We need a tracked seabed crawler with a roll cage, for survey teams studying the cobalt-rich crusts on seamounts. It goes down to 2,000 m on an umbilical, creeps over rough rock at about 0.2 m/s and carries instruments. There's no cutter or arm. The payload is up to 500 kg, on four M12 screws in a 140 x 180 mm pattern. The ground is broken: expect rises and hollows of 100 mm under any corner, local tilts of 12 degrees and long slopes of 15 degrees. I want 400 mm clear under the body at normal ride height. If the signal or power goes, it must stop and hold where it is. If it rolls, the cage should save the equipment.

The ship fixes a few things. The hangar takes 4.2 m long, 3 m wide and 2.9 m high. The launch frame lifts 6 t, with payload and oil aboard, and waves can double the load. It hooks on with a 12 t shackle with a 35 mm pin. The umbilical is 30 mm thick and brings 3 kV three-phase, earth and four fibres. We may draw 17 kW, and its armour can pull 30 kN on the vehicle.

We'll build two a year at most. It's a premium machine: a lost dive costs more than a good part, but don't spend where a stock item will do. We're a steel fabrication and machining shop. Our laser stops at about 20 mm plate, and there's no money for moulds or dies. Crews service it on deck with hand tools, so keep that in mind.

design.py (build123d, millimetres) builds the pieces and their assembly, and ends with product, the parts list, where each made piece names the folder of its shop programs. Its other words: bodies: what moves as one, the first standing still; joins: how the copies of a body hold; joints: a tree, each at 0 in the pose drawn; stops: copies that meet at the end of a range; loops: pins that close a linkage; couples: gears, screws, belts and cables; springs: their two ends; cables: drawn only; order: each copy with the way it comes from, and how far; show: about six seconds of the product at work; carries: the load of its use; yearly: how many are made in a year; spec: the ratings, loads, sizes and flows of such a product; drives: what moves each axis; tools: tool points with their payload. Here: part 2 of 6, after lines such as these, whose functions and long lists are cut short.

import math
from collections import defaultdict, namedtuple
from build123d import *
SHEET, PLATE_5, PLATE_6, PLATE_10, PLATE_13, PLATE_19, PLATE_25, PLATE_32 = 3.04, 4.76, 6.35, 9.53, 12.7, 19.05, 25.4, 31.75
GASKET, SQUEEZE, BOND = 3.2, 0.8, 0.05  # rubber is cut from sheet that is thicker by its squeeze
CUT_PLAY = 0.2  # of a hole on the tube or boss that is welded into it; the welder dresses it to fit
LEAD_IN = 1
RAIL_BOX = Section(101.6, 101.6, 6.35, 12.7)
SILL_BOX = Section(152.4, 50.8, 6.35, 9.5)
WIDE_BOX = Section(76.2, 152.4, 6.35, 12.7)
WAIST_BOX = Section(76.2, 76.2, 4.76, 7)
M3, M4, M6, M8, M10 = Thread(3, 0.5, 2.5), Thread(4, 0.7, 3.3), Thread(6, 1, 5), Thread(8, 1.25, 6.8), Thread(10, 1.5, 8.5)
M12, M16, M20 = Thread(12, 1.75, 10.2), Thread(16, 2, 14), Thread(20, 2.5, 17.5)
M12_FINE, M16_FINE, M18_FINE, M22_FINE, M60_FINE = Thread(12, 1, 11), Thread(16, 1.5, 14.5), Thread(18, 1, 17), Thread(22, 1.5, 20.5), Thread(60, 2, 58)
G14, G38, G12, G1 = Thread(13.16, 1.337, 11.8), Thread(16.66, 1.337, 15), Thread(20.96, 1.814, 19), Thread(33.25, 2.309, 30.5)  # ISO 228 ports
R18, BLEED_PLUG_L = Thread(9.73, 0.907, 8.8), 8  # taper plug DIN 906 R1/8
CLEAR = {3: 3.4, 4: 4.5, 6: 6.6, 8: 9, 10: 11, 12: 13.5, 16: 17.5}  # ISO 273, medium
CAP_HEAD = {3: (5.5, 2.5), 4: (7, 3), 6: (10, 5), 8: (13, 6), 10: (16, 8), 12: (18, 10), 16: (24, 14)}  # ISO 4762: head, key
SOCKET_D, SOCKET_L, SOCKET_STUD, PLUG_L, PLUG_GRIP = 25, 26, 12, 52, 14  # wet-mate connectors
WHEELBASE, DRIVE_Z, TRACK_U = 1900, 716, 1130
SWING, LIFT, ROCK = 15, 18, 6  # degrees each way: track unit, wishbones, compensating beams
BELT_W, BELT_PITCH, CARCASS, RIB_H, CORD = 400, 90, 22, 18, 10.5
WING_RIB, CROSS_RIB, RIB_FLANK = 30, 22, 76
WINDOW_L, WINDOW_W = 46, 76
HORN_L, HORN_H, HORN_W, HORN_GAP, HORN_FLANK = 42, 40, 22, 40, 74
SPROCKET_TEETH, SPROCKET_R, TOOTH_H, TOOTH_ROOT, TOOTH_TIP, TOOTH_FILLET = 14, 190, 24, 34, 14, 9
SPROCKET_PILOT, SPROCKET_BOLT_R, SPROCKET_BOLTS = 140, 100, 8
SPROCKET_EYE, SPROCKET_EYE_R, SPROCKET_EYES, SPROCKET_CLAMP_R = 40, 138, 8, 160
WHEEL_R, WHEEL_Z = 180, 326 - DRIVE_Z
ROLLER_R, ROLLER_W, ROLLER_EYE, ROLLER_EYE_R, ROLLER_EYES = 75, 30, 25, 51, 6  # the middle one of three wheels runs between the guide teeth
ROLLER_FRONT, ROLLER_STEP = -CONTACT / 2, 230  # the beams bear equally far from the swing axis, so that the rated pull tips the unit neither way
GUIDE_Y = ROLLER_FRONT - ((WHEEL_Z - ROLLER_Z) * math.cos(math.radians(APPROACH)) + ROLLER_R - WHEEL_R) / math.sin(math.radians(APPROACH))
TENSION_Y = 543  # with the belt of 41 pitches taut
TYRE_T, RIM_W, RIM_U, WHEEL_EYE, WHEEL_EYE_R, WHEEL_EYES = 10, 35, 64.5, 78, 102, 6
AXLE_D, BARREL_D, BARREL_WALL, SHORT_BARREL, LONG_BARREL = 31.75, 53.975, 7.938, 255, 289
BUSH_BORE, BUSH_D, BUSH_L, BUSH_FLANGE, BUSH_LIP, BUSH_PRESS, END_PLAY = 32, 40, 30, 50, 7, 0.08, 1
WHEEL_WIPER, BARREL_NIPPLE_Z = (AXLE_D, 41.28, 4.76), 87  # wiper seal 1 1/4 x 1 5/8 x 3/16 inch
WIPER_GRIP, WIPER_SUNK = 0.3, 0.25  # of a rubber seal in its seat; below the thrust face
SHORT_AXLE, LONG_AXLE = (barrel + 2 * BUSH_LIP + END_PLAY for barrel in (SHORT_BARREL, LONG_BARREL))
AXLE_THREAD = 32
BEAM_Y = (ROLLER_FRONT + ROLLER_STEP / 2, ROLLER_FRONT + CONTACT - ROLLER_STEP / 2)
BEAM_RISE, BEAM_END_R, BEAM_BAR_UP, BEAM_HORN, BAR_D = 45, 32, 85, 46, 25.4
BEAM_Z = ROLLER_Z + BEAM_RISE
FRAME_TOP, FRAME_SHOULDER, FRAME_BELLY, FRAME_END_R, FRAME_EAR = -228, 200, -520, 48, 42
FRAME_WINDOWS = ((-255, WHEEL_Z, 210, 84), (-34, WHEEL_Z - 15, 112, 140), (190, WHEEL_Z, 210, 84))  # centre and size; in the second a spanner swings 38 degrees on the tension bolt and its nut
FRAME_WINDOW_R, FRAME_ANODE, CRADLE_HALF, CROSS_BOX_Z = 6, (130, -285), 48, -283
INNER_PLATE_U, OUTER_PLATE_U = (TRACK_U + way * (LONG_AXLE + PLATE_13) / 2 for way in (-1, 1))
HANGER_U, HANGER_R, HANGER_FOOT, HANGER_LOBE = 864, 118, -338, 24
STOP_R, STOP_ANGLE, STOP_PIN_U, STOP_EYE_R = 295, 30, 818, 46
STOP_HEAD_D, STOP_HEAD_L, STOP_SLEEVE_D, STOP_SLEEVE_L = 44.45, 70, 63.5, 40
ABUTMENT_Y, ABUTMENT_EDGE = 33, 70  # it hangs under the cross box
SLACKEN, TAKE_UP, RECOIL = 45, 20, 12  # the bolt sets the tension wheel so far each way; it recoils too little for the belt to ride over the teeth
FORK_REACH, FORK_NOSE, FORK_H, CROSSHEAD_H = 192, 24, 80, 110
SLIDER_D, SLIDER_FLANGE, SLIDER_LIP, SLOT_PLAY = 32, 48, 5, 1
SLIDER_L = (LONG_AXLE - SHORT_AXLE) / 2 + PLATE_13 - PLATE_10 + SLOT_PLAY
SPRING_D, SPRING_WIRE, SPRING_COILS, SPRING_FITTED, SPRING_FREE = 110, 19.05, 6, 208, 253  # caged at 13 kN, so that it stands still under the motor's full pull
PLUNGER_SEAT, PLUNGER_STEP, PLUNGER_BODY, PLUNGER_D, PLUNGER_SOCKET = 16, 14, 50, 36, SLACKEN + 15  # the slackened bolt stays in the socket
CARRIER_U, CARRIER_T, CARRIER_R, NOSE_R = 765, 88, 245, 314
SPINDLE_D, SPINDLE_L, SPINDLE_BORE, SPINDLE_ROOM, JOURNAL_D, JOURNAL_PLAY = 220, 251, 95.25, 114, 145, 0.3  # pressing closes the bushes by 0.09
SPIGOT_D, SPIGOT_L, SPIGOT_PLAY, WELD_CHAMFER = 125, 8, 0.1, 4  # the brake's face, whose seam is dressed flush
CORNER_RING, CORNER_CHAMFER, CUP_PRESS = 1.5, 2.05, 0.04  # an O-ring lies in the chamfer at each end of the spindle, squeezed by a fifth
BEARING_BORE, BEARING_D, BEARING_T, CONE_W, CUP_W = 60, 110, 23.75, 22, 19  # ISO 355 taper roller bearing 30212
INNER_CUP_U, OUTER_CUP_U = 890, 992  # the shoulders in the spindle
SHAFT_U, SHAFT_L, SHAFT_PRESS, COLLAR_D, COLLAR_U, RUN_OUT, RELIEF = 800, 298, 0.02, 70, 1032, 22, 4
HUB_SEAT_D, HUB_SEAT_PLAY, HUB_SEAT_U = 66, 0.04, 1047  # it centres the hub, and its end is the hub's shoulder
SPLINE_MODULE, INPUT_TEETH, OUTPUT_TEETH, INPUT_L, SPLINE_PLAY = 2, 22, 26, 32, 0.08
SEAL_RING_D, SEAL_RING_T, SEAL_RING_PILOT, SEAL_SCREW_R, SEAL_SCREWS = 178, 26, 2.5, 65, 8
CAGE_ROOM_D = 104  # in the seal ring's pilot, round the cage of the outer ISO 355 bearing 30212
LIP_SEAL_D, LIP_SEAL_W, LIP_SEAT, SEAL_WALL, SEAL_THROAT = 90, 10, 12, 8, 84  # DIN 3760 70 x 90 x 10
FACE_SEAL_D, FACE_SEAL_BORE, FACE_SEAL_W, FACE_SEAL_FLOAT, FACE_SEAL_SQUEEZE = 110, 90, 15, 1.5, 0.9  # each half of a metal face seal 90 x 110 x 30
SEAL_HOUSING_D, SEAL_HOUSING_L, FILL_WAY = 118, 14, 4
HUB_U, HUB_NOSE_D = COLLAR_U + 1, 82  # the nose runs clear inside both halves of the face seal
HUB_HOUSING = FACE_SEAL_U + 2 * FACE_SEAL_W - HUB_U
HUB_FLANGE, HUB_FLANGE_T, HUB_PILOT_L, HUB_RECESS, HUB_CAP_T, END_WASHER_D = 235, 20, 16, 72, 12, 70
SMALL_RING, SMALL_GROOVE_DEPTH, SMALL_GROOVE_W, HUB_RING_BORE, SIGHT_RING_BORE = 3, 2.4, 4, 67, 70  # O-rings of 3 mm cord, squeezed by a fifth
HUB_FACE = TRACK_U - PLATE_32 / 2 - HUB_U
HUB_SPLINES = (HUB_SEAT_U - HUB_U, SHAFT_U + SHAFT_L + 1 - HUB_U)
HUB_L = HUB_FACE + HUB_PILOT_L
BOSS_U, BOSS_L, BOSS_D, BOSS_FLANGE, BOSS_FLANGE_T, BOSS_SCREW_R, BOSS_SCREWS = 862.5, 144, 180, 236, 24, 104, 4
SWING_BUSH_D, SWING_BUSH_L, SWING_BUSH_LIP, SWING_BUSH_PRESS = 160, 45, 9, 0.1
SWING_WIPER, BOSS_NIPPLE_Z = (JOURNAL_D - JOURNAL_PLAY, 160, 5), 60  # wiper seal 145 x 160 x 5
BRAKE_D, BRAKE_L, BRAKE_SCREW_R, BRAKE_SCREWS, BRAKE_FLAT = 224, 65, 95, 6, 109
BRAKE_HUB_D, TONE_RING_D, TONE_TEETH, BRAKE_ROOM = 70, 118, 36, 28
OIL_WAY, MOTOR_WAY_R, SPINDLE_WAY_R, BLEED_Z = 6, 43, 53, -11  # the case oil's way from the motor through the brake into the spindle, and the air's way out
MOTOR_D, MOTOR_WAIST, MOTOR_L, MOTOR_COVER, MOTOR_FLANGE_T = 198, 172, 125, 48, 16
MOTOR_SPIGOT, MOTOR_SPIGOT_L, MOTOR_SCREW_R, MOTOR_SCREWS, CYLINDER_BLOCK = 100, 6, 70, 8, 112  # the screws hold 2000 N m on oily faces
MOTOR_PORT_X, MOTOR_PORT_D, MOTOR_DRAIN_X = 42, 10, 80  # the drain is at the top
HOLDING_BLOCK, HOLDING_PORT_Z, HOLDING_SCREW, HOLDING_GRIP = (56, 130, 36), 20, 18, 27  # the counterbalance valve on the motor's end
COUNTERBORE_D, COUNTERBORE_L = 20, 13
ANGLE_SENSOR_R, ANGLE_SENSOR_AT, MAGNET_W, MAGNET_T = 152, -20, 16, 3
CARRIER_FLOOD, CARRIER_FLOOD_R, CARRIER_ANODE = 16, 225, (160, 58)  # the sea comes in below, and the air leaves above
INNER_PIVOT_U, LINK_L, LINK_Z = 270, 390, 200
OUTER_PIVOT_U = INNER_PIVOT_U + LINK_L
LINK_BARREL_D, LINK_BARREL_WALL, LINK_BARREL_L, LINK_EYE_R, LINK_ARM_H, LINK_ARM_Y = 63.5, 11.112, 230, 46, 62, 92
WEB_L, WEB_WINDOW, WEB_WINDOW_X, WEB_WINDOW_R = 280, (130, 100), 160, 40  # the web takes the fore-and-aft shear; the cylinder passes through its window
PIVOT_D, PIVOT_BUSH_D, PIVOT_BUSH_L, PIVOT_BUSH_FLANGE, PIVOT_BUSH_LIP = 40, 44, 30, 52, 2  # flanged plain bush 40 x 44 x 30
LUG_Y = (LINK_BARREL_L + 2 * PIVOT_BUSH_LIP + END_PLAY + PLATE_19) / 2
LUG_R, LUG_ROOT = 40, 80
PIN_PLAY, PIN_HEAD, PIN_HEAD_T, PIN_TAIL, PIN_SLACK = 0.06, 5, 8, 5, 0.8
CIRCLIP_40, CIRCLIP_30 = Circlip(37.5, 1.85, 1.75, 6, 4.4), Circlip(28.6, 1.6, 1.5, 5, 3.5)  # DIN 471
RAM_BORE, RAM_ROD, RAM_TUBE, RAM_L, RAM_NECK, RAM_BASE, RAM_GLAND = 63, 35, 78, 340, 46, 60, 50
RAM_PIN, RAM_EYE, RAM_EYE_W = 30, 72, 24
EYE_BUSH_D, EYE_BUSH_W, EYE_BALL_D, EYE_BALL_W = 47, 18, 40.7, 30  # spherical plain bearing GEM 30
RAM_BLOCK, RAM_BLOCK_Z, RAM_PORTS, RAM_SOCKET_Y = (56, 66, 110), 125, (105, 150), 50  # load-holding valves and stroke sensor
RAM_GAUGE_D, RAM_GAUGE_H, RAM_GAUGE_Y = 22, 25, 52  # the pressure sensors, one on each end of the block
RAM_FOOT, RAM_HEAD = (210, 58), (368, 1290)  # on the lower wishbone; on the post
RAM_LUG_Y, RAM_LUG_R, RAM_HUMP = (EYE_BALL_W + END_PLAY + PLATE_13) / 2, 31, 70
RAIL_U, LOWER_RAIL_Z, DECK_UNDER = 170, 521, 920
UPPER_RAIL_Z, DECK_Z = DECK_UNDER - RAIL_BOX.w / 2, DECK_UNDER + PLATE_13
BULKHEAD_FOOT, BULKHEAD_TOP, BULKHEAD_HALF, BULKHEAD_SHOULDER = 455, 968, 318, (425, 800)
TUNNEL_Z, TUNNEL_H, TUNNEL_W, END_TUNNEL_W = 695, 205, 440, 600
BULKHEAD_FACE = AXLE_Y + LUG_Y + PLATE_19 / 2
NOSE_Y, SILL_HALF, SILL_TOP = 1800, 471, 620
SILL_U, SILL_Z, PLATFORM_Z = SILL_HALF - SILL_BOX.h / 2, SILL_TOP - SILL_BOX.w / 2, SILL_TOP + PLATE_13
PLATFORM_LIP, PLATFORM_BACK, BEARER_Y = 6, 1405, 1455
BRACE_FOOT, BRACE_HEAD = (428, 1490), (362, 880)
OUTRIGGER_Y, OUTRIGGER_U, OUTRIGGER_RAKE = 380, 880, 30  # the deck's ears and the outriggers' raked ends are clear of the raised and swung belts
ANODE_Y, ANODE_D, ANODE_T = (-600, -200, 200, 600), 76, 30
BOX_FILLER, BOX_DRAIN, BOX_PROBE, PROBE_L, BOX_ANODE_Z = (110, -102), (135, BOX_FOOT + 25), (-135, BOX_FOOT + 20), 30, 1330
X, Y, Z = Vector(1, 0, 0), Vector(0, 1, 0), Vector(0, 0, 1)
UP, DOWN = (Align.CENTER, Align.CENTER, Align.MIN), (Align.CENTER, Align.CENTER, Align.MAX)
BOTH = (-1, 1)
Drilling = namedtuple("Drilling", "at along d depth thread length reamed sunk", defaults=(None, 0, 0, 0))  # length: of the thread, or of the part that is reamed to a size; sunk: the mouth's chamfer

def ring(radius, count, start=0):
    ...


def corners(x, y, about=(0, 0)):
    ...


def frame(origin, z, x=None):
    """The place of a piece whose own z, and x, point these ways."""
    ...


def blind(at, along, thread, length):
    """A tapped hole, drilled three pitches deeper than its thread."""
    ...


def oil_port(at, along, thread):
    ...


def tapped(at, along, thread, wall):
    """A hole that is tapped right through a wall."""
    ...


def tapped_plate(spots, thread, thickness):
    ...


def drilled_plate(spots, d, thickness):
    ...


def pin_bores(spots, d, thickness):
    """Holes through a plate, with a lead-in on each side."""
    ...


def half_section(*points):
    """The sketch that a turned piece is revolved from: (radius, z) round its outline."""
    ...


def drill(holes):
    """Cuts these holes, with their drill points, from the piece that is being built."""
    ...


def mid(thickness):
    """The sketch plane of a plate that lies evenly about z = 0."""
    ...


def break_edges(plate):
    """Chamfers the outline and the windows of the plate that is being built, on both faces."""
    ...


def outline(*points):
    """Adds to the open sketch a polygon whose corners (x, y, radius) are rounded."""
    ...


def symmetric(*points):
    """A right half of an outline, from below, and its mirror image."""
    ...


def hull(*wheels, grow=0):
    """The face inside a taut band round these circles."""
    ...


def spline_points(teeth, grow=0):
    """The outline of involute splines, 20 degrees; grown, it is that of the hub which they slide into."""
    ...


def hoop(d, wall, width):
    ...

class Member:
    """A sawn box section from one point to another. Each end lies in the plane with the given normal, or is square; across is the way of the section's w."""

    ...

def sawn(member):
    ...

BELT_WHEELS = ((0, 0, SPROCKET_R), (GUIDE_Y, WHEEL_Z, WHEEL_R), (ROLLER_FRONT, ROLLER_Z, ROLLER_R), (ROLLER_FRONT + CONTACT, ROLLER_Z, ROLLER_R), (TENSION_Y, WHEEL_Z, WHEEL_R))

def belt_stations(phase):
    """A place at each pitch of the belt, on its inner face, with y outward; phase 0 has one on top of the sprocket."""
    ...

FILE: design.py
def make_belt():
    root, wing = 6, (BELT_W - WINDOW_W) / 2
    on_top = (Align.CENTER, Align.MIN)
    with BuildPart() as belt:
        with BuildSketch(mid(BELT_W)):
            add(hull(*BELT_WHEELS, grow=CARCASS))
            add(hull(*BELT_WHEELS), mode=Mode.SUBTRACT)
            with Locations(*[place * Pos(0, CARCASS - root) for place in belt_stations(0.5)]):
                Trapezoid(CROSS_RIB + 2, RIB_H + root, RIB_FLANK, align=on_top)  # cross ribs, over the steel cores
        extrude(amount=BELT_W)
        with BuildSketch(mid(BELT_W), Plane.XY.offset(WINDOW_W / 2)):
            with Locations(*[place * Pos(0, CARCASS - root) for place in belt_stations(0)]):
                Trapezoid(WING_RIB + 2, RIB_H + root, RIB_FLANK, align=on_top)  # ribs on both sides of each window
        extrude(amount=wing)
        with BuildSketch(mid(WINDOW_W)):
            with Locations(*belt_stations(0)):
                Rectangle(WINDOW_L, 2 * CARCASS + root)
        extrude(amount=WINDOW_W, mode=Mode.SUBTRACT)
        with BuildSketch(Plane.XY.offset(HORN_GAP / 2), Plane.XY.offset(-HORN_GAP / 2 - HORN_W)):
            with Locations(*[place * Pos(0, root) * Rot(0, 0, 180) for place in belt_stations(0.5)]):
                Trapezoid(HORN_L, HORN_H + root, HORN_FLANK, align=on_top)  # guide teeth
        extrude(amount=HORN_W)
    return belt.part


SPROCKET_SCREW_SPOTS = ring(SPROCKET_BOLT_R, SPROCKET_BOLTS)
SPROCKET_CLAMP_SPOTS = ring(SPROCKET_CLAMP_R, SPROCKET_EYES)  # for the screws that hold it on the mill
SPROCKET_HOLES = drilled_plate(SPROCKET_SCREW_SPOTS, CLEAR[16], PLATE_32) + drilled_plate(SPROCKET_CLAMP_SPOTS, CLEAR[6], PLATE_32)


def make_sprocket():
    foot = math.sqrt(SPROCKET_R**2 - (TOOTH_ROOT / 2) ** 2)
    with BuildPart() as sprocket:
        with BuildSketch(mid(PLATE_32)) as teeth:
            Circle(SPROCKET_R)
            with PolarLocations(0, SPROCKET_TEETH):
                Polygon((foot - 5, -TOOTH_ROOT / 2 - 2), (SPROCKET_R + TOOTH_H, -TOOTH_TIP / 2), (SPROCKET_R + TOOTH_H, TOOTH_TIP / 2), (foot - 5, TOOTH_ROOT / 2 + 2), align=None)
            fillet([v for v in teeth.vertices() if math.hypot(v.X, v.Y) < SPROCKET_R + 1], TOOTH_FILLET)
            fillet([v for v in teeth.vertices() if math.hypot(v.X, v.Y) > SPROCKET_R + TOOTH_H - 1], TOOTH_TIP / 3)
            Circle(SPROCKET_PILOT / 2, mode=Mode.SUBTRACT)
            with Locations(*ring(SPROCKET_EYE_R, SPROCKET_EYES, 180 / SPROCKET_EYES)):
                Circle(SPROCKET_EYE / 2, mode=Mode.SUBTRACT)
        extrude(amount=PLATE_32)
        drill(SPROCKET_HOLES)
    return sprocket.part


def barrel(d, wall, length, seat, seat_l, holes=()):
    """A tube with a bush seat in each end, finished after welding."""
    with BuildPart() as tube:
        bore, end = d / 2 - wall, length / 2
        half = [(d / 2, end), (seat / 2 + LEAD_IN, end), (seat / 2, end - LEAD_IN), (seat / 2, end - seat_l), (bore, end - seat_l)]
        revolve(half_section(*half, *[(r, -z) for r, z in half[::-1]]), Axis.Z)
        drill(holes)
    return tube.part


BARREL_NIPPLE = tapped((BARREL_D / 2, 0, BARREL_NIPPLE_Z), -X, M6, BARREL_WALL)


def make_long_barrel():
    return barrel(BARREL_D, BARREL_WALL, LONG_BARREL, BUSH_D, BUSH_L + 2, [BARREL_NIPPLE])


def make_short_barrel():
    return barrel(BARREL_D, BARREL_WALL, SHORT_BARREL, BUSH_D, BUSH_L + 2, [BARREL_NIPPLE])


ROLLER_HOLES = drilled_plate(ring(ROLLER_EYE_R, ROLLER_EYES), ROLLER_EYE, ROLLER_W)


def roller_blank():
    """A roller wheel as it leaves the lathe."""
    with BuildPart() as wheel:
        Cylinder(ROLLER_R, ROLLER_W)
        chamfer(wheel.edges().filter_by(GeomType.CIRCLE), 3)
        Hole((BARREL_D + CUT_PLAY) / 2)
        chamfer(wheel.edges().filter_by(GeomType.CIRCLE).sort_by(SortBy.RADIUS)[:2], LEAD_IN)
    return wheel.part


def make_roller_wheel():
    with BuildPart() as wheel:
        add(roller_blank())
        drill(ROLLER_HOLES)
    return wheel.part


def flanged_bush(bore, d, length, flange, lip, wiper=None):
    """Its flange stands on z = 0, and may have a seat for a wiper seal."""
    c = LEAD_IN / 2
    if wiper:
        seat, floor = wiper[1] / 2, lip - wiper[2] - WIPER_SUNK
        mouth = [(seat + c, lip), (seat, lip - c), (seat, floor), (bore / 2 + c, floor), (bore / 2, floor - c)]
    else:
        mouth = [(bore / 2 + LEAD_IN, lip), (bore / 2, lip - LEAD_IN)]
    with BuildPart() as bush:
        revolve(half_section((bore / 2 + c, -length), (d / 2 - LEAD_IN, -length), (d / 2, LEAD_IN - length), (d / 2, 0), (flange / 2, 0), (flange / 2, lip - c), (flange / 2 - c, lip), *mouth, (bore / 2, c - length)), Axis.Z)
    return bush.part


def make_wheel_bush():
    return flanged_bush(BUSH_BORE, BUSH_D + BUSH_PRESS, BUSH_L, BUSH_FLANGE, BUSH_LIP, WHEEL_WIPER)


def make_swing_bush():
    return flanged_bush(JOURNAL_D, SWING_BUSH_D + SWING_BUSH_PRESS, SWING_BUSH_L, SEAL_RING_D, SWING_BUSH_LIP, SWING_WIPER)


def make_slider():
    return flanged_bush(CLEAR[16], SLIDER_D, SLIDER_L, SLIDER_FLANGE, SLIDER_LIP)


def axle_holes(length):
    return [blind((0, 0, way * length / 2), Z * -way, M16, AXLE_THREAD) for way in BOTH]


def rod(d, length, holes=()):
    with BuildPart() as part:
        Cylinder(d / 2, length)
        drill(holes)
    return part.part


def make_long_axle():
    return rod(AXLE_D, LONG_AXLE, axle_holes(LONG_AXLE))


def make_short_axle():
    return rod(AXLE_D, SHORT_AXLE, axle_holes(SHORT_AXLE))


def make_beam_stop():
    return rod(BAR_D, LONG_AXLE + 2 * PLATE_13)


STOP_PIN_L = INNER_PLATE_U + PLATE_13 / 2 - STOP_PIN_U


def make_stop_pin():
    head, shank, end = STOP_HEAD_D / 2, BAR_D / 2, STOP_PIN_L / 2
    with BuildPart() as pin:
        revolve(half_section((0, -end), (shank, -end), (shank, end - STOP_HEAD_L - head + shank), (head, end - STOP_HEAD_L), (head, end), (0, end)), Axis.Z)
    return pin.part


def make_stop_sleeve():
    return hoop(STOP_SLEEVE_D, (STOP_SLEEVE_D - STOP_HEAD_D) / 2, STOP_SLEEVE_L)


RIM_D = 2 * (WHEEL_R - TYRE_T)


def make_wheel_disc():
    with BuildPart() as disc:
        with BuildSketch(mid(PLATE_10)):
            Circle(RIM_D / 2 - PLATE_6 - CUT_PLAY / 2)
            Circle((BARREL_D + CUT_PLAY) / 2, mode=Mode.SUBTRACT)
            with Locations(*ring(WHEEL_EYE_R, WHEEL_EYES)):
                Circle(WHEEL_EYE / 2, mode=Mode.SUBTRACT)
        extrude(amount=PLATE_10)
    return disc.part


def make_wheel_rim():
    return hoop(RIM_D - 2 * BOND, PLATE_6, RIM_W)


def make_tyre():
    return hoop(2 * WHEEL_R, TYRE_T, RIM_W)


def make_beam_plate():
    reach, top = ROLLER_STEP / 2, BEAM_BAR_UP + BAR_D / 2
    with BuildPart() as plate:
        with BuildSketch(mid(PLATE_10)):
            add(hull((reach, -BEAM_RISE, BEAM_END_R), (0, 0, BEAM_HORN + 2), (-reach, -BEAM_RISE, BEAM_END_R)))
            outline((-BEAM_HORN, 0), (BEAM_HORN, 0), (BEAM_HORN, top, 10), (-BEAM_HORN, top, 10))
            for turn in (-ROCK, 0, ROCK):  # the fork whose horns meet the frame's stop bar
                with Locations(Rot(0, 0, turn) * Pos(0, BEAM_BAR_UP + top / 2 - 2)):
                    SlotCenterToCenter(top, BAR_D, rotation=90, mode=Mode.SUBTRACT)
            Circle((BARREL_D + CUT_PLAY) / 2, mode=Mode.SUBTRACT)
            with Locations(*[(way * reach, -BEAM_RISE) for way in BOTH]):
                Circle(CLEAR[16] / 2, mode=Mode.SUBTRACT)
        extrude(amount=PLATE_10)
    return plate.part


STOP_PINS = [polar(STOP_R, -90 + way * STOP_ANGLE) for way in BOTH]
BOSS_SCREW_SPOTS = ring(BOSS_SCREW_R, BOSS_SCREWS, 45)


def frame_side():
    """What both side plates of the track frame share."""
    rear = TENSION_Y + TAKE_UP
    with BuildSketch() as side:
        add(hull((rear, WHEEL_Z, FRAME_END_R), (FRAME_SHOULDER, FRAME_TOP - FRAME_EAR, FRAME_EAR), (-FRAME_SHOULDER, FRAME_TOP - FRAME_EAR, FRAME_EAR), (GUIDE_Y, WHEEL_Z, FRAME_END_R),
                 (BEAM_Y[0] - FRAME_EAR, FRAME_BELLY + FRAME_EAR, FRAME_EAR), (BEAM_Y[1] + FRAME_EAR, FRAME_BELLY + FRAME_EAR, FRAME_EAR)))
        for y in BEAM_Y:  # ears for the compensating beams
            add(hull((y, BEAM_Z, FRAME_EAR - 6), (y + FRAME_EAR, BEAM_Z + BEAM_BAR_UP, FRAME_EAR - 6), (y - FRAME_EAR, BEAM_Z + BEAM_BAR_UP, FRAME_EAR - 6)))
        with Locations((GUIDE_Y, WHEEL_Z), *[(y, BEAM_Z) for y in BEAM_Y]):
            Circle(CLEAR[16] / 2, mode=Mode.SUBTRACT)
        with Locations(*[(y, BEAM_Z + BEAM_BAR_UP) for y in BEAM_Y]):
            Circle((BAR_D + CUT_PLAY) / 2, mode=Mode.SUBTRACT)
        with Locations((TENSION_Y + (TAKE_UP - SLACKEN) / 2, WHEEL_Z)):
            SlotOverall(TAKE_UP + SLACKEN + SLIDER_D, SLIDER_D + SLOT_PLAY, mode=Mode.SUBTRACT)
        for y, z, length, height in FRAME_WINDOWS:
            with Locations((y, z)):
                RectangleRounded(length, height, FRAME_WINDOW_R, mode=Mode.SUBTRACT)
    return side.sketch


OUTER_PLATE_HOLES = tapped_plate([FRAME_ANODE], M10, PLATE_13)


def make_outer_side_plate():
    with BuildPart() as plate:
        with BuildSketch(mid(PLATE_13)):
            add(frame_side())
        extrude(amount=PLATE_13)
        break_edges(plate)
        drill(OUTER_PLATE_HOLES)
    return plate.part


def make_inner_side_plate():
    lip = -math.sqrt((BOSS_D / 2) ** 2 - CRADLE_HALF**2)
    with BuildPart() as plate:
        with BuildSketch(mid(PLATE_13)):
            add(frame_side())
            outline((-FRAME_SHOULDER, FRAME_TOP - 20), (FRAME_SHOULDER, FRAME_TOP - 20), (CRADLE_HALF + 8, lip - 16), (CRADLE_HALF + 8, lip), (-CRADLE_HALF - 8, lip), (-CRADLE_HALF - 8, lip - 16))
            Circle(BOSS_D / 2, mode=Mode.SUBTRACT)  # the cradle under the swing boss
            with Locations((0, CROSS_BOX_Z)):
                RectangleRounded(WIDE_BOX.h + CUT_PLAY, WIDE_BOX.w + CUT_PLAY, WIDE_BOX.r, mode=Mode.SUBTRACT)
            with Locations(*STOP_PINS):
                Circle((BAR_D + CUT_PLAY) / 2, mode=Mode.SUBTRACT)
        extrude(amount=PLATE_13)
        break_edges(plate)
    return plate.part


HANGER_HOLES = tapped_plate(BOSS_SCREW_SPOTS, M12, PLATE_19)


def make_hanger_plate():
    lobes = [(*polar(ANGLE_SENSOR_R, ANGLE_SENSOR_AT + way * SWING), HANGER_LOBE) for way in BOTH]
    feet = [(way * WIDE_BOX.h / 2, HANGER_FOOT + HANGER_LOBE, HANGER_LOBE) for way in BOTH]
    with BuildPart() as plate:
        with BuildSketch(mid(PLATE_19)):
            add(hull((0, 0, HANGER_R), (*STOP_PINS[0], STOP_EYE_R), *feet, (*STOP_PINS[1], STOP_EYE_R), lobes[1]))
            Circle((BOSS_D + 2 * CUT_PLAY) / 2, mode=Mode.SUBTRACT)
            with Locations(*STOP_PINS):
                Circle((STOP_HEAD_D + CUT_PLAY) / 2, mode=Mode.SUBTRACT)
        extrude(amount=PLATE_19)
        break_edges(plate)
        drill(HANGER_HOLES)
    return plate.part


CROSS_BOX = Member(WIDE_BOX, (HANGER_U + PLATE_19, 0, DRIVE_Z + CROSS_BOX_Z), (OUTER_PLATE_U - PLATE_13 / 2, 0, DRIVE_Z + CROSS_BOX_Z), Z)


def make_cross_box():
    return sawn(CROSS_BOX)


ABUTMENT_HOLES = tapped_plate([(0, 0)], M20, PLATE_19)


def make_abutment():
    with BuildPart() as plate:
        with BuildSketch(mid(PLATE_19)):
            with Locations((0, -ABUTMENT_EDGE)):
                Rectangle(LONG_AXLE, ABUTMENT_EDGE + CROSS_BOX_Z - WIDE_BOX.w / 2 - WHEEL_Z, align=(Align.CENTER, Align.MIN))
        extrude(amount=PLATE_19)
        drill(ABUTMENT_HOLES)
    return plate.part


def make_fork_arm():
    back = -FORK_REACH - PLATE_25
    with BuildPart() as arm:  # about the tension wheel's axis
        with BuildSketch(mid(PLATE_10)):
            outline((back, -FORK_H / 2), (FORK_NOSE, -FORK_H / 2, 12), (FORK_NOSE, FORK_H / 2, 12), (back, FORK_H / 2))
            Circle(CLEAR[16] / 2, mode=Mode.SUBTRACT)
        extrude(amount=PLATE_10)
    return arm.part


CROSSHEAD_HOLES = drilled_plate([(0, 0)], PLUNGER_D + SLOT_PLAY, PLATE_25)


def make_crosshead():
    with BuildPart() as plate:
        with BuildSketch(mid(PLATE_25)):
            outline(*symmetric((SPRING_D / 2, -CROSSHEAD_H / 2), (SHORT_AXLE / 2, 5 - FORK_H / 2), (SHORT_AXLE / 2, FORK_H / 2 - 5), (SPRING_D / 2, CROSSHEAD_H / 2)))
        extrude(amount=PLATE_25)
        drill(CROSSHEAD_HOLES)
    return plate.part


PLUNGER_END = SPRING_FITTED + PLATE_25
PLUNGER_HOLES = [blind((0, 0, PLUNGER_END), -Z, M16, AXLE_THREAD)]


def plunger_blank():
    """The spring's seat lies on z = 0; the shoulder ends the recoil."""
    guide, socket, shoulder = SPRING_D / 2 - SPRING_WIRE - 1, M20.d / 2 + 0.25, SPRING_FITTED - RECOIL
    with BuildPart() as plunger:
        revolve(half_section((0, PLUNGER_SOCKET - PLUNGER_SEAT), (socket, PLUNGER_SOCKET - PLUNGER_SEAT), (socket, -PLUNGER_SEAT), (SPRING_D / 2 - LEAD_IN, -PLUNGER_SEAT), (SPRING_D / 2, LEAD_IN - PLUNGER_SEAT),
                             (SPRING_D / 2, 0), (guide, 0), (guide, PLUNGER_STEP - 2), (guide - 2, PLUNGER_STEP), (PLUNGER_BODY / 2, PLUNGER_STEP), (PLUNGER_BODY / 2, shoulder), (PLUNGER_D / 2, shoulder),
                             (PLUNGER_D / 2, PLUNGER_END - LEAD_IN), (PLUNGER_D / 2 - LEAD_IN, PLUNGER_END), (0, PLUNGER_END)), Axis.Z)
    return plunger.part


def make_spring_plunger():
    with BuildPart() as plunger:
        add(plunger_blank())
        drill(PLUNGER_HOLES)
    return plunger.part


def make_tension_spring():
    with BuildPart() as spring:
        Cylinder(SPRING_D / 2, SPRING_FITTED, align=UP)
        Hole(SPRING_D / 2 - SPRING_WIRE)
    return spring.part


BOSS_SHOULDER = HANGER_U + PLATE_19 - BOSS_U
BOSS_NIPPLE = tapped((BOSS_D / 2, 0, BOSS_NIPPLE_Z), -X, M6, (BOSS_D - SWING_BUSH_D) / 2)
BOSS_HOLES = [*[Drilling((x, y, BOSS_SHOULDER), Z, CLEAR[12], BOSS_FLANGE_T + 1) for x, y in BOSS_SCREW_SPOTS], BOSS_NIPPLE]


def swing_boss_blank():
    """The boss as it leaves the lathe."""
    r, flange, bore, c = BOSS_D / 2, BOSS_FLANGE / 2, SWING_BUSH_D / 2, LEAD_IN
    back = BOSS_SHOULDER + BOSS_FLANGE_T
    with BuildPart() as boss:
        revolve(half_section((bore + c, 0), (r - c, 0), (r, c), (r, BOSS_SHOULDER), (flange - c, BOSS_SHOULDER), (flange, BOSS_SHOULDER + c), (flange, back - c), (flange - c, back), (r, back),
                             (r, BOSS_L - c), (r - c, BOSS_L), (bore + c, BOSS_L), (bore, BOSS_L - c), (bore, c)), Axis.Z)
    return boss.part


def make_swing_boss():
    with BuildPart() as boss:
        add(swing_boss_blank())
        drill(BOSS_HOLES)
    return boss.part


def make_swing_magnet():
    with BuildPart() as magnet:
        with BuildSketch():
            SlotArc(Edge.make_circle(ANGLE_SENSOR_R, start_angle=-SWING, end_angle=SWING), MAGNET_W)
        extrude(amount=MAGNET_T)
    return magnet.part


# ================================================================ motor plate and drive
ANGLE_SENSOR_SPOT = polar(ANGLE_SENSOR_R, ANGLE_SENSOR_AT)
INNER_DISC_HOLES, OUTER_DISC_HOLES = tapped_plate([CARRIER_ANODE], M10, PLATE_13), tapped_plate([ANGLE_SENSOR_SPOT], M18_FINE, PLATE_13)
BRAKE_SCREW_SPOTS, MOTOR_SCREW_SPOTS, SEAL_SCREW_SPOTS = ring(BRAKE_SCREW_R, BRAKE_SCREWS, 30), ring(MOTOR_SCREW_R, MOTOR_SCREWS, 180 / MOTOR_SCREWS), ring(SEAL_SCREW_R, SEAL_SCREWS, 180 / SEAL_SCREWS)
SPINDLE_HOLES = [blind((x, y, 0), Z, M12, 24) for x, y in BRAKE_SCREW_SPOTS] + [blind((x, y, SPINDLE_L), -Z, M6, 17) for x, y in SEAL_SCREW_SPOTS]


def make_inner_disc():
    with BuildPart() as disc:
        with BuildSketch(mid(PLATE_13)):
            Circle(CARRIER_R)
            Circle((SPINDLE_D + CUT_PLAY) / 2, mode=Mode.SUBTRACT)
            with Locations(ANGLE_SENSOR_SPOT):
                Circle(M18_FINE.d / 2 + 3, mode=Mode.SUBTRACT)
            with Locations(*ring(CARRIER_FLOOD_R, 2, 90)):
                Circle(CARRIER_FLOOD / 2, mode=Mode.SUBTRACT)
        extrude(amount=PLATE_13)
        break_edges(disc)
        drill(INNER_DISC_HOLES)
    return disc.part


def stop_nose():
    """The sketch of the nose between the stop pins."""
    flank = STOP_ANGLE - SWING - math.degrees(math.asin(STOP_SLEEVE_D / 2 / STOP_R))
    with BuildSketch() as nose:
        outline((0, 0), (*polar(NOSE_R, -90 - flank), 8), (*polar(NOSE_R, -90 + flank), 8))
    return nose.sketch


def make_outer_disc():
    with BuildPart() as disc:
        with BuildSketch(mid(PLATE_13)):
            Circle(CARRIER_R)
            add(stop_nose())
            Circle((SPINDLE_D + CUT_PLAY) / 2, mode=Mode.SUBTRACT)
        extrude(amount=PLATE_13)
        break_edges(disc)
        drill(OUTER_DISC_HOLES)
    return disc.part


def make_nose_pad():
    with BuildPart() as pad:  # it widens the nose, so that the sleeves aren't cut
        with BuildSketch(mid(PLATE_19)):
            add(stop_nose())
            Circle(CARRIER_R + CUT_PLAY / 2, mode=Mode.SUBTRACT)
        extrude(amount=PLATE_19)
    return pad.part


def make_carrier_rim():
    return hoop(2 * CARRIER_R, PLATE_6, CARRIER_T - 2 * PLATE_13)


PIVOT_HOLE = pin_bores([(0, 0)], PIVOT_D, PLATE_19)


def lug(eye_r, root, low, high):
    """An eye at the origin, on a straight root from low to high."""
    with BuildSketch() as shape:
        add(hull((0, 0, eye_r), (root, low + 1, 1), (root, high - 1, 1)))
        split(bisect_by=Plane.YZ.offset(root), keep=Keep.BOTTOM)
    return shape.sketch


def make_carrier_lug():
    with BuildPart() as plate:
        with BuildSketch(mid(PLATE_19)):
            add(lug(LUG_R, CARRIER_U - OUTER_PIVOT_U, -LUG_ROOT - 8, -8))
        extrude(amount=PLATE_19)
        drill(PIVOT_HOLE)
    return plate.part


def make_spindle():
    r, journal, cup, c = SPINDLE_D / 2, (JOURNAL_D - JOURNAL_PLAY) / 2, (BEARING_D - CUP_PRESS) / 2, CORNER_CHAMFER
    inner, outer = INNER_CUP_U - CARRIER_U, OUTER_CUP_U - CARRIER_U
    with BuildPart() as spindle:
        revolve(half_section((SPIGOT_D / 2 + c, 0), (r - WELD_CHAMFER, 0), (r, WELD_CHAMFER), (r, CARRIER_T), (journal, CARRIER_T), (journal, SPINDLE_L - 2), (journal - LEAD_IN, SPINDLE_L), (cup + c, SPINDLE_L), (cup, SPINDLE_L - c),
                             (cup, outer), (SPINDLE_BORE / 2, outer), (SPINDLE_BORE / 2, inner), (cup, inner), (cup, inner - BEARING_T), (SPINDLE_ROOM / 2, inner - BEARING_T - 4),
                             (SPINDLE_ROOM / 2, SPIGOT_L + 1), (SPIGOT_D / 2, SPIGOT_L + 1), (SPIGOT_D / 2, c)), Axis.Z)
        drill(SPINDLE_HOLES)
    return spindle.part


SHAFT_THREAD = (INPUT_L + RUN_OUT, INNER_CUP_U - BEARING_T - SHAFT_U)

SHAFT_COLLAR = (OUTER_CUP_U + BEARING_T - SHAFT_U, COLLAR_U - SHAFT_U)
SHAFT_SHOULDER = HUB_SEAT_U - SHAFT_U
SHAFT_SPLINES = ((INPUT_TEETH, 0, INPUT_L), (OUTPUT_TEETH, SHAFT_SHOULDER + RUN_OUT, SHAFT_L))
SHAFT_HOLES = [blind((0, 0, SHAFT_L), -Z, M16, 36)]


def shaft_blank():
    """The drive shaft as it leaves the lathe."""
    tips = [SPLINE_MODULE * (teeth + 2) / 2 for teeth in (INPUT_TEETH, OUTPUT_TEETH)]
    necks = [tip - 2.5 * SPLINE_MODULE for tip in tips]
    thread, seat, collar, c = M60_FINE.d / 2, (BEARING_BORE + SHAFT_PRESS) / 2, COLLAR_D / 2, LEAD_IN
    (t0, t1), (c0, c1), hub, end = SHAFT_THREAD, SHAFT_COLLAR, (HUB_SEAT_D - HUB_SEAT_PLAY) / 2, SHAFT_SHOULDER
    with BuildPart() as shaft:
        revolve(half_section((0, 0), (tips[0] - c, 0), (tips[0], c), (tips[0], INPUT_L), (necks[0], INPUT_L), (necks[0], t0), (thread - 1.5, t0), (thread, t0 + 1.5), (thread, t1), (thread - 1.5, t1),
                             (thread - 1.5, t1 + RELIEF), (seat, t1 + RELIEF), (seat, c0 - c), (seat + c, c0), (collar, c0), (collar, c1 - 4), (hub, c1), (hub, end - c), (hub - c, end),
                             (necks[1], end), (necks[1], end + RUN_OUT), (tips[1], end + RUN_OUT), (tips[1], SHAFT_L - c), (tips[1] - c, SHAFT_L), (0, SHAFT_L)), Axis.Z)
    return shaft.part


def make_drive_shaft():
    with BuildPart() as shaft:
        add(shaft_blank())
        for teeth, start, end in SHAFT_SPLINES:
            with BuildSketch(Plane.XY.offset(start)):
                Circle(COLLAR_D / 2)
                Polygon(*spline_points(teeth), align=None, mode=Mode.SUBTRACT)
            extrude(amount=end - start, mode=Mode.SUBTRACT)
        drill(SHAFT_HOLES)
    return shaft.part


SEAL_FILLER = Drilling((SEAL_RING_D / 2, 0, LIP_SEAT + SEAL_WALL / 2), -X, R18.core, (SEAL_RING_D - SEAL_HOUSING_D) / 2 - 3, R18, BLEED_PLUG_L + 3)
SEAL_RING_HOLES = [*[Drilling((x, y, SEAL_RING_T), -Z, CLEAR[6], SEAL_RING_T + 1) for x, y in SEAL_SCREW_SPOTS], SEAL_FILLER,
                   Drilling(Vector(SEAL_FILLER.at) - X * SEAL_FILLER.depth, -X, FILL_WAY, (SEAL_RING_D - SEAL_THROAT) / 2 + 1 - SEAL_FILLER.depth)]


def seal_ring_blank():
    """The seal ring as it leaves the lathe."""
    r, pilot, seal, face, housing, c = SEAL_RING_D / 2, (BEARING_D - CUP_PRESS - SPIGOT_PLAY) / 2, LIP_SEAL_D / 2, FACE_SEAL_D / 2, SEAL_HOUSING_D / 2, LEAD_IN
    floor = LIP_SEAT + SEAL_WALL
    end = floor + SEAL_HOUSING_L
    with BuildPart() as part:
        revolve(half_section((CAGE_ROOM_D / 2, -SEAL_RING_PILOT), (pilot - c / 2, -SEAL_RING_PILOT), (pilot, c / 2 - SEAL_RING_PILOT), (pilot, 0), (r, 0), (r, SEAL_RING_T - 2), (r - 2, SEAL_RING_T), (housing, SEAL_RING_T),
                             (housing, end), (face + c, end), (face, end - c), (face, floor), (SEAL_THROAT / 2, floor), (SEAL_THROAT / 2, LIP_SEAT), (seal, LIP_SEAT), (seal, 1.5), (seal + c / 2, 0), (CAGE_ROOM_D / 2, 0)), Axis.Z)
    return part.part


def make_seal_ring():
    with BuildPart() as part:
        add(seal_ring_blank())
        drill(SEAL_RING_HOLES)
    return part.part


HUB_HOLES = [tapped((x, y, HUB_FACE), -Z, M16, HUB_FLANGE_T) for x, y in SPROCKET_SCREW_SPOTS]


def hub_blank():
    """The hub as it leaves the lathe."""
    nose, housing, flange, pilot, recess, seat, c = HUB_NOSE_D / 2, SEAL_HOUSING_D / 2, HUB_FLANGE / 2, (SPROCKET_PILOT - SPIGOT_PLAY) / 2, HUB_RECESS / 2, HUB_SEAT_D / 2, LEAD_IN
    bore, step, back, (shoulder, floor) = SPLINE_MODULE * (OUTPUT_TEETH / 2 - 1) - 0.2, HUB_HOUSING - SEAL_HOUSING_L, HUB_FACE - HUB_FLANGE_T, HUB_SPLINES
    with BuildPart() as hub:
        revolve(half_section((seat + c, 0), (nose - c, 0), (nose, c), (nose, step), (housing, step), (housing, back - 8), (housing + 8, back), (flange - c, back), (flange, back + c), (flange, HUB_FACE),
                             (pilot, HUB_FACE), (pilot, HUB_L - c), (pilot - c, HUB_L), (recess + c, HUB_L), (recess, HUB_L - 2 * c), (recess, floor), (bore, floor), (bore, shoulder + c),
                             (bore + c, shoulder), (seat, shoulder), (seat, c)), Axis.Z)
    return hub.part


def make_sprocket_hub():
    nose, face, step = HUB_NOSE_D / 2, FACE_SEAL_D / 2, HUB_HOUSING - SEAL_HOUSING_L
    with BuildPart() as hub:
        add(hub_blank())
        revolve(half_section((nose, step), (face + LEAD_IN, step), (face, step + LEAD_IN), (face, HUB_HOUSING), (nose, HUB_HOUSING)), Axis.Z, mode=Mode.SUBTRACT)  # the face seal's housing
        with BuildSketch():
            Polygon(*spline_points(OUTPUT_TEETH, SPLINE_PLAY), align=None)
        extrude(amount=HUB_L, mode=Mode.SUBTRACT)
        drill(HUB_HOLES)
    return hub.part


HUB_CAP_GROOVE = ((HUB_CAP_T - SMALL_GROOVE_W) / 2, (HUB_CAP_T + SMALL_GROOVE_W) / 2)


def make_hub_cap():
    r, root, hole, (near, far), c = (HUB_RECESS - SPIGOT_PLAY) / 2, HUB_RECESS / 2 - SMALL_GROOVE_DEPTH, CLEAR[16] / 2, HUB_CAP_GROOVE, LEAD_IN
    with BuildPart() as cap:  # it draws the hub on to the shaft's shoulder, and shuts the sea out of the splines
        revolve(half_section((hole, 0), (r - c, 0), (r, c), (r, near), (root, near), (root, far), (r, far), (r, HUB_CAP_T), (hole, HUB_CAP_T)), Axis.Z)
    return cap.part


def make_end_washer():
    return hoop(END_WASHER_D, (END_WASHER_D - CLEAR[16]) / 2, PLATE_10)


BRAKE_MID, PICKUP_REACH = -BRAKE_L / 2, BRAKE_FLAT - TONE_RING_D / 2 - 1
BRAKE_BLEED = Drilling((BRAKE_FLAT, 0, BLEED_Z), -X, R18.core, BRAKE_FLAT - SPINDLE_WAY_R, R18, BLEED_PLUG_L + 3)
BRAKE_PORTS = [*[blind((x, y, -BRAKE_L), Z, M12, 22) for x, y in MOTOR_SCREW_SPOTS], oil_port((BRAKE_FLAT, 0, BRAKE_MID), -X, G14), tapped((-BRAKE_FLAT, 0, BRAKE_MID), X, M12_FINE, PICKUP_REACH - 2), BRAKE_BLEED,
               *[Drilling((way * r, 0, z), along, OIL_WAY, BRAKE_L / 2) for way in BOTH for r, z, along in ((MOTOR_WAY_R, -BRAKE_L, Z), (SPINDLE_WAY_R, SPIGOT_L, -Z))]]


def make_brake_case():
    with BuildPart() as case:
        Cylinder(BRAKE_D / 2, BRAKE_L, align=DOWN)
        chamfer(case.edges().filter_by(GeomType.CIRCLE).sort_by(Axis.Z)[0], 4)
        Box(2 * BRAKE_FLAT, BRAKE_D + 2, 3 * BRAKE_L, mode=Mode.INTERSECT)
        Cylinder((SPIGOT_D - SPIGOT_PLAY) / 2, SPIGOT_L, align=UP)
        Hole(BRAKE_HUB_D / 2 + 0.05)
        with Locations((0, 0, BRAKE_MID)):
            Cylinder(TONE_RING_D / 2 + 2, BRAKE_ROOM, mode=Mode.SUBTRACT)
        with Locations((0, 0, -BRAKE_L)):
            Cylinder(MOTOR_SPIGOT / 2, MOTOR_SPIGOT_L + 1, align=UP, mode=Mode.SUBTRACT)
            Cone(MOTOR_SPIGOT / 2 + CORNER_CHAMFER, MOTOR_SPIGOT / 2, CORNER_CHAMFER, align=UP, mode=Mode.SUBTRACT)  # for the motor's O-ring
        with Locations(*[frame((x, y, -BRAKE_L), -Z) for x, y in BRAKE_SCREW_SPOTS]):
            CounterBoreHole(CLEAR[12] / 2, COUNTERBORE_D / 2, COUNTERBORE_L)
        drill(BRAKE_PORTS)
    return case.part


def make_brake_rotor():
    start, end = MOTOR_SPIGOT_L + 2 - BRAKE_L, SHAFT_U + INPUT_L - CARRIER_U
    with BuildPart() as rotor:
        with BuildSketch(Plane.XY.offset(start)):
            Circle(BRAKE_HUB_D / 2)
            Polygon(*spline_points(INPUT_TEETH, SPLINE_PLAY), align=None, mode=Mode.SUBTRACT)
        extrude(amount=end - start)
        with BuildSketch(Plane.XY.offset(BRAKE_MID - BRAKE_ROOM / 2 + 0.2)):  # the disc pack, toothed for the pickup
            Circle(TONE_RING_D / 2)
            Circle(BRAKE_HUB_D / 2 - 2, mode=Mode.SUBTRACT)
            with PolarLocations(TONE_RING_D / 2, TONE_TEETH):
                Rectangle(8, 5, mode=Mode.SUBTRACT)
        extrude(amount=BRAKE_ROOM - 0.4)
    return rotor.part


MOTOR_DRAIN, HOLDING_SCREW_SPOTS = oil_port((MOTOR_DRAIN_X, 0, -MOTOR_L), Z, G14), corners(HOLDING_SCREW, HOLDING_SCREW)
MOTOR_PORTS = [MOTOR_DRAIN, *[blind((x, y, -MOTOR_L), Z, M8, 16) for x, y in HOLDING_SCREW_SPOTS], *[Drilling((way * MOTOR_PORT_X, 0, -MOTOR_L), Z, MOTOR_PORT_D, MOTOR_COVER / 2) for way in BOTH],
               *[Drilling((way * MOTOR_WAY_R, 0, MOTOR_SPIGOT_L), -Z, OIL_WAY, MOTOR_L / 3) for way in BOTH]]
HOLDING_PORTS = [oil_port((HOLDING_BLOCK[0] / 2, way * MOTOR_PORT_X, HOLDING_PORT_Z), -X, G38) for way in BOTH]
MOTOR_BLOCK_Z = (MOTOR_COVER - MOTOR_L - 10, -MOTOR_FLANGE_T - 10)
MOTOR_SHAFT_D = SPLINE_MODULE * (INPUT_TEETH + 3)


def make_motor_case():
    r, waist, spigot, shaft, block = MOTOR_D / 2, MOTOR_WAIST / 2, (MOTOR_SPIGOT - SPIGOT_PLAY) / 2, MOTOR_SHAFT_D / 2 + 0.05, CYLINDER_BLOCK / 2 + 1
    cover, (low, high) = MOTOR_COVER - MOTOR_L, MOTOR_BLOCK_Z
    with BuildPart() as case:
        revolve(half_section((0, -MOTOR_L), (r - 5, -MOTOR_L), (r, 5 - MOTOR_L), (r, cover), (waist, cover + 6), (waist, -MOTOR_FLANGE_T - 6), (r, -MOTOR_FLANGE_T), (r, -2), (r - 2, 0), (spigot, 0),
                             (spigot, MOTOR_SPIGOT_L), (shaft, MOTOR_SPIGOT_L), (shaft, high + 0.2), (block, high + 0.2), (block, low - 0.2), (0, low - 0.2)), Axis.Z)
        with Locations(*[frame((x, y, -MOTOR_L), -Z) for x, y in MOTOR_SCREW_SPOTS]):
            CounterBoreHole(CLEAR[12] / 2, COUNTERBORE_D / 2, COUNTERBORE_L)
        drill(MOTOR_PORTS)
    return case.part


def make_motor_shaft():
    low, high = MOTOR_BLOCK_Z
    with BuildPart() as shaft:
        revolve(half_section((0, low), (CYLINDER_BLOCK / 2, low), (CYLINDER_BLOCK / 2, high), (MOTOR_SHAFT_D / 2, high), (MOTOR_SHAFT_D / 2, MOTOR_SPIGOT_L), (0, MOTOR_SPIGOT_L)), Axis.Z)
        with BuildSketch(Plane.XY.offset(MOTOR_SPIGOT_L)):
            Polygon(*spline_points(INPUT_TEETH), align=None)
        extrude(amount=INPUT_L + 4)
    return shaft.part


def make_counterbalance_valve():
    with BuildPart() as block:  # its face stands on the motor's ports, at z = 0
        Box(*HOLDING_BLOCK, align=UP)
        chamfer(block.edges().filter_by(Axis.Z), 3)
        with Locations(*[(x, y, HOLDING_BLOCK[2]) for x, y in HOLDING_SCREW_SPOTS]):
            CounterBoreHole(CLEAR[8] / 2, CAP_HEAD[8][0] / 2 + 1, HOLDING_BLOCK[2] - HOLDING_GRIP)
        drill(HOLDING_PORTS + [Drilling((0, way * MOTOR_PORT_X, 0), Z, MOTOR_PORT_D, HOLDING_PORT_Z / 2) for way in BOTH])
    return block.part


def barrel_sensor(thread, reach):
    """A potted sensor: a threaded barrel below z = 0, a hexagon and a socket above."""
    with BuildPart() as sensor:
        Cylinder(thread.d / 2, reach, align=DOWN)
        with BuildSketch():
            RegularPolygon(SOCKET_D / 2, 6, major_radius=False)
        extrude(amount=SOCKET_L - PLUG_GRIP)
        Cylinder(M22_FINE.d / 2, SOCKET_L, align=UP)
    return sensor.part


ANGLE_SENSOR_L = HANGER_U - MAGNET_T - 3 - CARRIER_U


def make_speed_pickup():
    return barrel_sensor(M12_FINE, PICKUP_REACH)


def make_water_probe():
    return barrel_sensor(M12_FINE, PROBE_L)


def make_angle_sensor():
    return barrel_sensor(M18_FINE, ANGLE_SENSOR_L)


# ================================================================ wishbones and height cylinder
def make_wishbone_barrel():
    return barrel(LINK_BARREL_D, LINK_BARREL_WALL, LINK_BARREL_L, PIVOT_BUSH_D, PIVOT_BUSH_L)


def wishbone_outline():
    with BuildSketch() as arm:
        with Locations((LINK_L / 2, 0)):
            Rectangle(LINK_L, LINK_ARM_H)
        with Locations((0, 0), (LINK_L, 0)):
            Circle(LINK_EYE_R)
        fillet([v for v in arm.vertices() if abs(v.Y) > 1], LINK_EYE_R)
        with Locations((0, 0), (LINK_L, 0)):
            Circle((LINK_BARREL_D + CUT_PLAY) / 2, mode=Mode.SUBTRACT)
    return arm.sketch


def make_wishbone_arm():
    with BuildPart() as arm:
        with BuildSketch(mid(PLATE_19)):
            add(wishbone_outline())
        extrude(amount=PLATE_19)
        break_edges(arm)
    return arm.part


def make_wishbone_web():
    with BuildPart() as web:
        with BuildSketch(mid(PLATE_6)):
            with Locations((LINK_L / 2, 0)):
                Rectangle(WEB_L, 2 * LINK_ARM_Y)
            with Locations((WEB_WINDOW_X, 0)):
                RectangleRounded(*WEB_WINDOW, WEB_WINDOW_R, mode=Mode.SUBTRACT)
        extrude(amount=PLATE_6)
        break_edges(web)
    return web.part


WISHBONE_RIB_HOLES, POST_LUG_HOLES = pin_bores([RAM_FOOT], RAM_PIN, PLATE_13), pin_bores([(0, 0)], RAM_PIN, PLATE_13)


def make_wishbone_rib():
    with BuildPart() as rib:
        with BuildSketch(mid(PLATE_13)):
            add(wishbone_outline())
            add(hull((*RAM_FOOT, RAM_LUG_R), (RAM_FOOT[0] - RAM_HUMP, 0, 10), (RAM_FOOT[0] + RAM_HUMP, 0, 10)))
        extrude(amount=PLATE_13)
        break_edges(rib)
        drill(WISHBONE_RIB_HOLES)
    return rib.part


PIVOT_GRIP, RAM_GRIP = 2 * LUG_Y + PLATE_19 + PIN_SLACK, 2 * RAM_LUG_Y + PLATE_13 + PIN_SLACK


def headed_pin(d, grip, clip):
    """The head bears on z = 0; the circlip's groove begins at the end of the grip."""
    r, head, groove, end = (d - PIN_PLAY) / 2, d / 2 + PIN_HEAD, clip.groove / 2, -grip - clip.slot - PIN_TAIL
    with BuildPart() as pin:
        revolve(half_section((0, PIN_HEAD_T), (head - LEAD_IN, PIN_HEAD_T), (head, PIN_HEAD_T - LEAD_IN), (head, 0), (r, 0), (r, -grip), (groove, -grip), (groove, -grip - clip.slot),
                             (r, -grip - clip.slot), (r, end + 2), (r - LEAD_IN, end), (0, end)), Axis.Z)
    return pin.part


def make_pivot_pin():
    return headed_pin(PIVOT_D, PIVOT_GRIP, CIRCLIP_40)


def make_cylinder_pin():
    return headed_pin(RAM_PIN, RAM_GRIP, CIRCLIP_30)


def ram_foot(lift=0):
    """(u, z) of the rod's eye, with the wishbones turned so many degrees upward."""
    foot = Vector(RAM_FOOT).rotate(Axis.Z, lift)
    return INNER_PIVOT_U + foot.X, DRIVE_Z - LINK_Z + foot.Y


RAM_SPAN = math.dist(RAM_HEAD, ram_foot())
RAM_TRAVEL = [round(math.dist(RAM_HEAD, ram_foot(lift)) - RAM_SPAN, 1) for lift in (LIFT, -LIFT)]
RAISED = RAM_TRAVEL[0]
RAM_BLOCK_PORTS = [oil_port((0, RAM_BLOCK[1], z), -Y, G14) for z in RAM_PORTS]


def ram_eye(z, way):
    """Adds an eye at z to the open part, with its neck running that way."""
    with BuildSketch(Plane.XZ) as eye:
        with Locations((0, z)):
            Circle(RAM_EYE / 2)
            with Locations((0, way * RAM_NECK / 2)):
                Rectangle(0.7 * RAM_EYE, RAM_NECK)
            Circle(EYE_BUSH_D / 2, mode=Mode.SUBTRACT)
    extrude(eye.sketch, RAM_EYE_W / 2, both=True)


def make_cylinder_barrel():
    r, base, gland = RAM_TUBE / 2, RAM_NECK + RAM_BASE, RAM_L - RAM_GLAND
    with BuildPart() as part:
        with Locations((0, 0, RAM_BLOCK_Z)):
            Box(*RAM_BLOCK, align=(Align.CENTER, Align.MIN, Align.CENTER))
        with Locations((0, RAM_GAUGE_Y, RAM_BLOCK_Z)):
            Cylinder(RAM_GAUGE_D / 2, RAM_BLOCK[2] + 2 * RAM_GAUGE_H)  # a pressure sensor for each side of the piston
        with Locations(frame((0, RAM_SOCKET_Y, RAM_BLOCK_Z), X)):
            Cylinder(M22_FINE.d / 2, RAM_BLOCK[0] + 2 * PLUG_GRIP)  # the sensor bus goes in and out
        revolve(half_section((0, RAM_NECK), (r - 3, RAM_NECK), (r, RAM_NECK + 3), (r, RAM_L - 3), (r - 3, RAM_L), (0, RAM_L)), Axis.Z)
        revolve(half_section((0, base), (RAM_BORE / 2, base), (RAM_BORE / 2, gland), (RAM_ROD / 2 + 0.05, gland), (RAM_ROD / 2 + 0.05, RAM_L), (0, RAM_L)), Axis.Z, mode=Mode.SUBTRACT)
        ram_eye(0, 1)
        drill(RAM_BLOCK_PORTS)
    return part.part


def make_cylinder_rod():
    top, bottom = RAM_NECK + RAM_BASE - RAM_TRAVEL[0], RAM_L - RAM_GLAND - RAM_TRAVEL[1]
    with BuildPart() as part:
        revolve(half_section((0, top), (RAM_BORE / 2 - 0.05, top), (RAM_BORE / 2 - 0.05, bottom), (RAM_ROD / 2, bottom), (RAM_ROD / 2, RAM_SPAN - RAM_NECK + 2), (0, RAM_SPAN - RAM_NECK + 2)), Axis.Z)
        ram_eye(RAM_SPAN, -1)
    return part.part


# ================================================================ chassis
RAIL_END = BULKHEAD_FACE - PLATE_19
ANODE_HOLES = [Drilling((RAIL_U + RAIL_BOX.h / 2, y, LOWER_RAIL_Z), -X, CLEAR[10], RAIL_BOX.wall + 1) for y in ANODE_Y]
UPPER_RAIL = Member(RAIL_BOX, (RAIL_U, -RAIL_END, UPPER_RAIL_Z), (RAIL_U, RAIL_END, UPPER_RAIL_Z), Z)
LOWER_RAIL = Member(RAIL_BOX, (RAIL_U, -RAIL_END, LOWER_RAIL_Z), (RAIL_U, RAIL_END, LOWER_RAIL_Z), Z, holes=ANODE_HOLES)
OUTRIGGER = Member(RAIL_BOX, (RAIL_U + RAIL_BOX.h / 2, OUTRIGGER_Y, UPPER_RAIL_Z), (OUTRIGGER_U, OUTRIGGER_Y, UPPER_RAIL_Z), Z, (None, X.rotate(Axis.Y, OUTRIGGER_RAKE)))
DECK_TIE = Member(RAIL_BOX, (RAIL_BOX.h / 2 - RAIL_U, OUTRIGGER_Y, UPPER_RAIL_Z), (RAIL_U - RAIL_BOX.h / 2, OUTRIGGER_Y, UPPER_RAIL_Z), Z)
SILL = Member(SILL_BOX, (SILL_U, BULKHEAD_FACE, SILL_Z), (SILL_U, NOSE_Y, SILL_Z), Z, open_ends=[1])
END_BEAM_L = 2 * (SILL_HALF - SILL_BOX.h)
BEARER = Member(WAIST_BOX, (-END_BEAM_L / 2, BEARER_Y, SILL_TOP - WAIST_BOX.w / 2), (END_BEAM_L / 2, BEARER_Y, SILL_TOP - WAIST_BOX.w / 2), Z)
BRACES = [Member(WAIST_BOX, (hand * BRACE_FOOT[0], BRACE_FOOT[1], PLATFORM_Z), (hand * BRACE_HEAD[0], BULKHEAD_FACE, BRACE_HEAD[1]), Z, (Z, Y)) for hand in BOTH]
BULKHEAD_HOLES = pin_bores(corners(INNER_PIVOT_U, LINK_Z, (0, DRIVE_Z)), PIVOT_D, PLATE_19)


def make_upper_rail():
    return sawn(UPPER_RAIL)


def make_lower_rail():
    return sawn(LOWER_RAIL)


def make_outrigger():
    return sawn(OUTRIGGER)


def make_deck_tie():
    return sawn(DECK_TIE)


def make_sill():
    return sawn(SILL)


def make_platform_bearer():
    return sawn(BEARER)


def make_left_brace():
    return sawn(BRACES[0])


def make_right_brace():
    return sawn(BRACES[1])


def make_end_beam():
    with BuildPart() as beam:  # a channel, open to the outside
        with BuildSketch():
            Rectangle(SILL_BOX.w, SILL_BOX.h, align=(Align.CENTER, Align.MIN))
            with Locations((0, SILL_BOX.wall)):
                Rectangle(SILL_BOX.w - 2 * SILL_BOX.wall, SILL_BOX.h, align=(Align.CENTER, Align.MIN), mode=Mode.SUBTRACT)
        extrude(amount=END_BEAM_L)
    return beam.part


def make_inner_bulkhead():
    with BuildPart() as plate:
        with BuildSketch(mid(PLATE_19)):
            outline(*symmetric((BULKHEAD_HALF, BULKHEAD_FOOT, LUG_R), (BULKHEAD_HALF, BULKHEAD_TOP, 10)))
            with Locations((0, TUNNEL_Z)):
                RectangleRounded(TUNNEL_W, TUNNEL_H, LUG_R, mode=Mode.SUBTRACT)
            with Locations(*[(way * RAIL_U, z) for way in BOTH for z in (LOWER_RAIL_Z, UPPER_RAIL_Z)]):
                RectangleRounded(RAIL_BOX.h + CUT_PLAY, RAIL_BOX.w + CUT_PLAY, RAIL_BOX.r, mode=Mode.SUBTRACT)
        extrude(amount=PLATE_19)
        break_edges(plate)
        drill(BULKHEAD_HOLES)
    return plate.part


def make_end_bulkhead():
    shoulder_u, shoulder_z = BULKHEAD_SHOULDER
    with BuildPart() as plate:
        with BuildSketch(mid(PLATE_19)):
            outline(*symmetric((SILL_HALF + 8, BULKHEAD_FOOT, 10), (SILL_HALF + 8, PLATFORM_Z, 20), (shoulder_u, shoulder_z), (shoulder_u - 10, BULKHEAD_TOP, 20)))
            with Locations((0, TUNNEL_Z)):
                RectangleRounded(END_TUNNEL_W, TUNNEL_H, LUG_R, mode=Mode.SUBTRACT)
        extrude(amount=PLATE_19)
        break_edges(plate)
        drill(BULKHEAD_HOLES)
    return plate.part
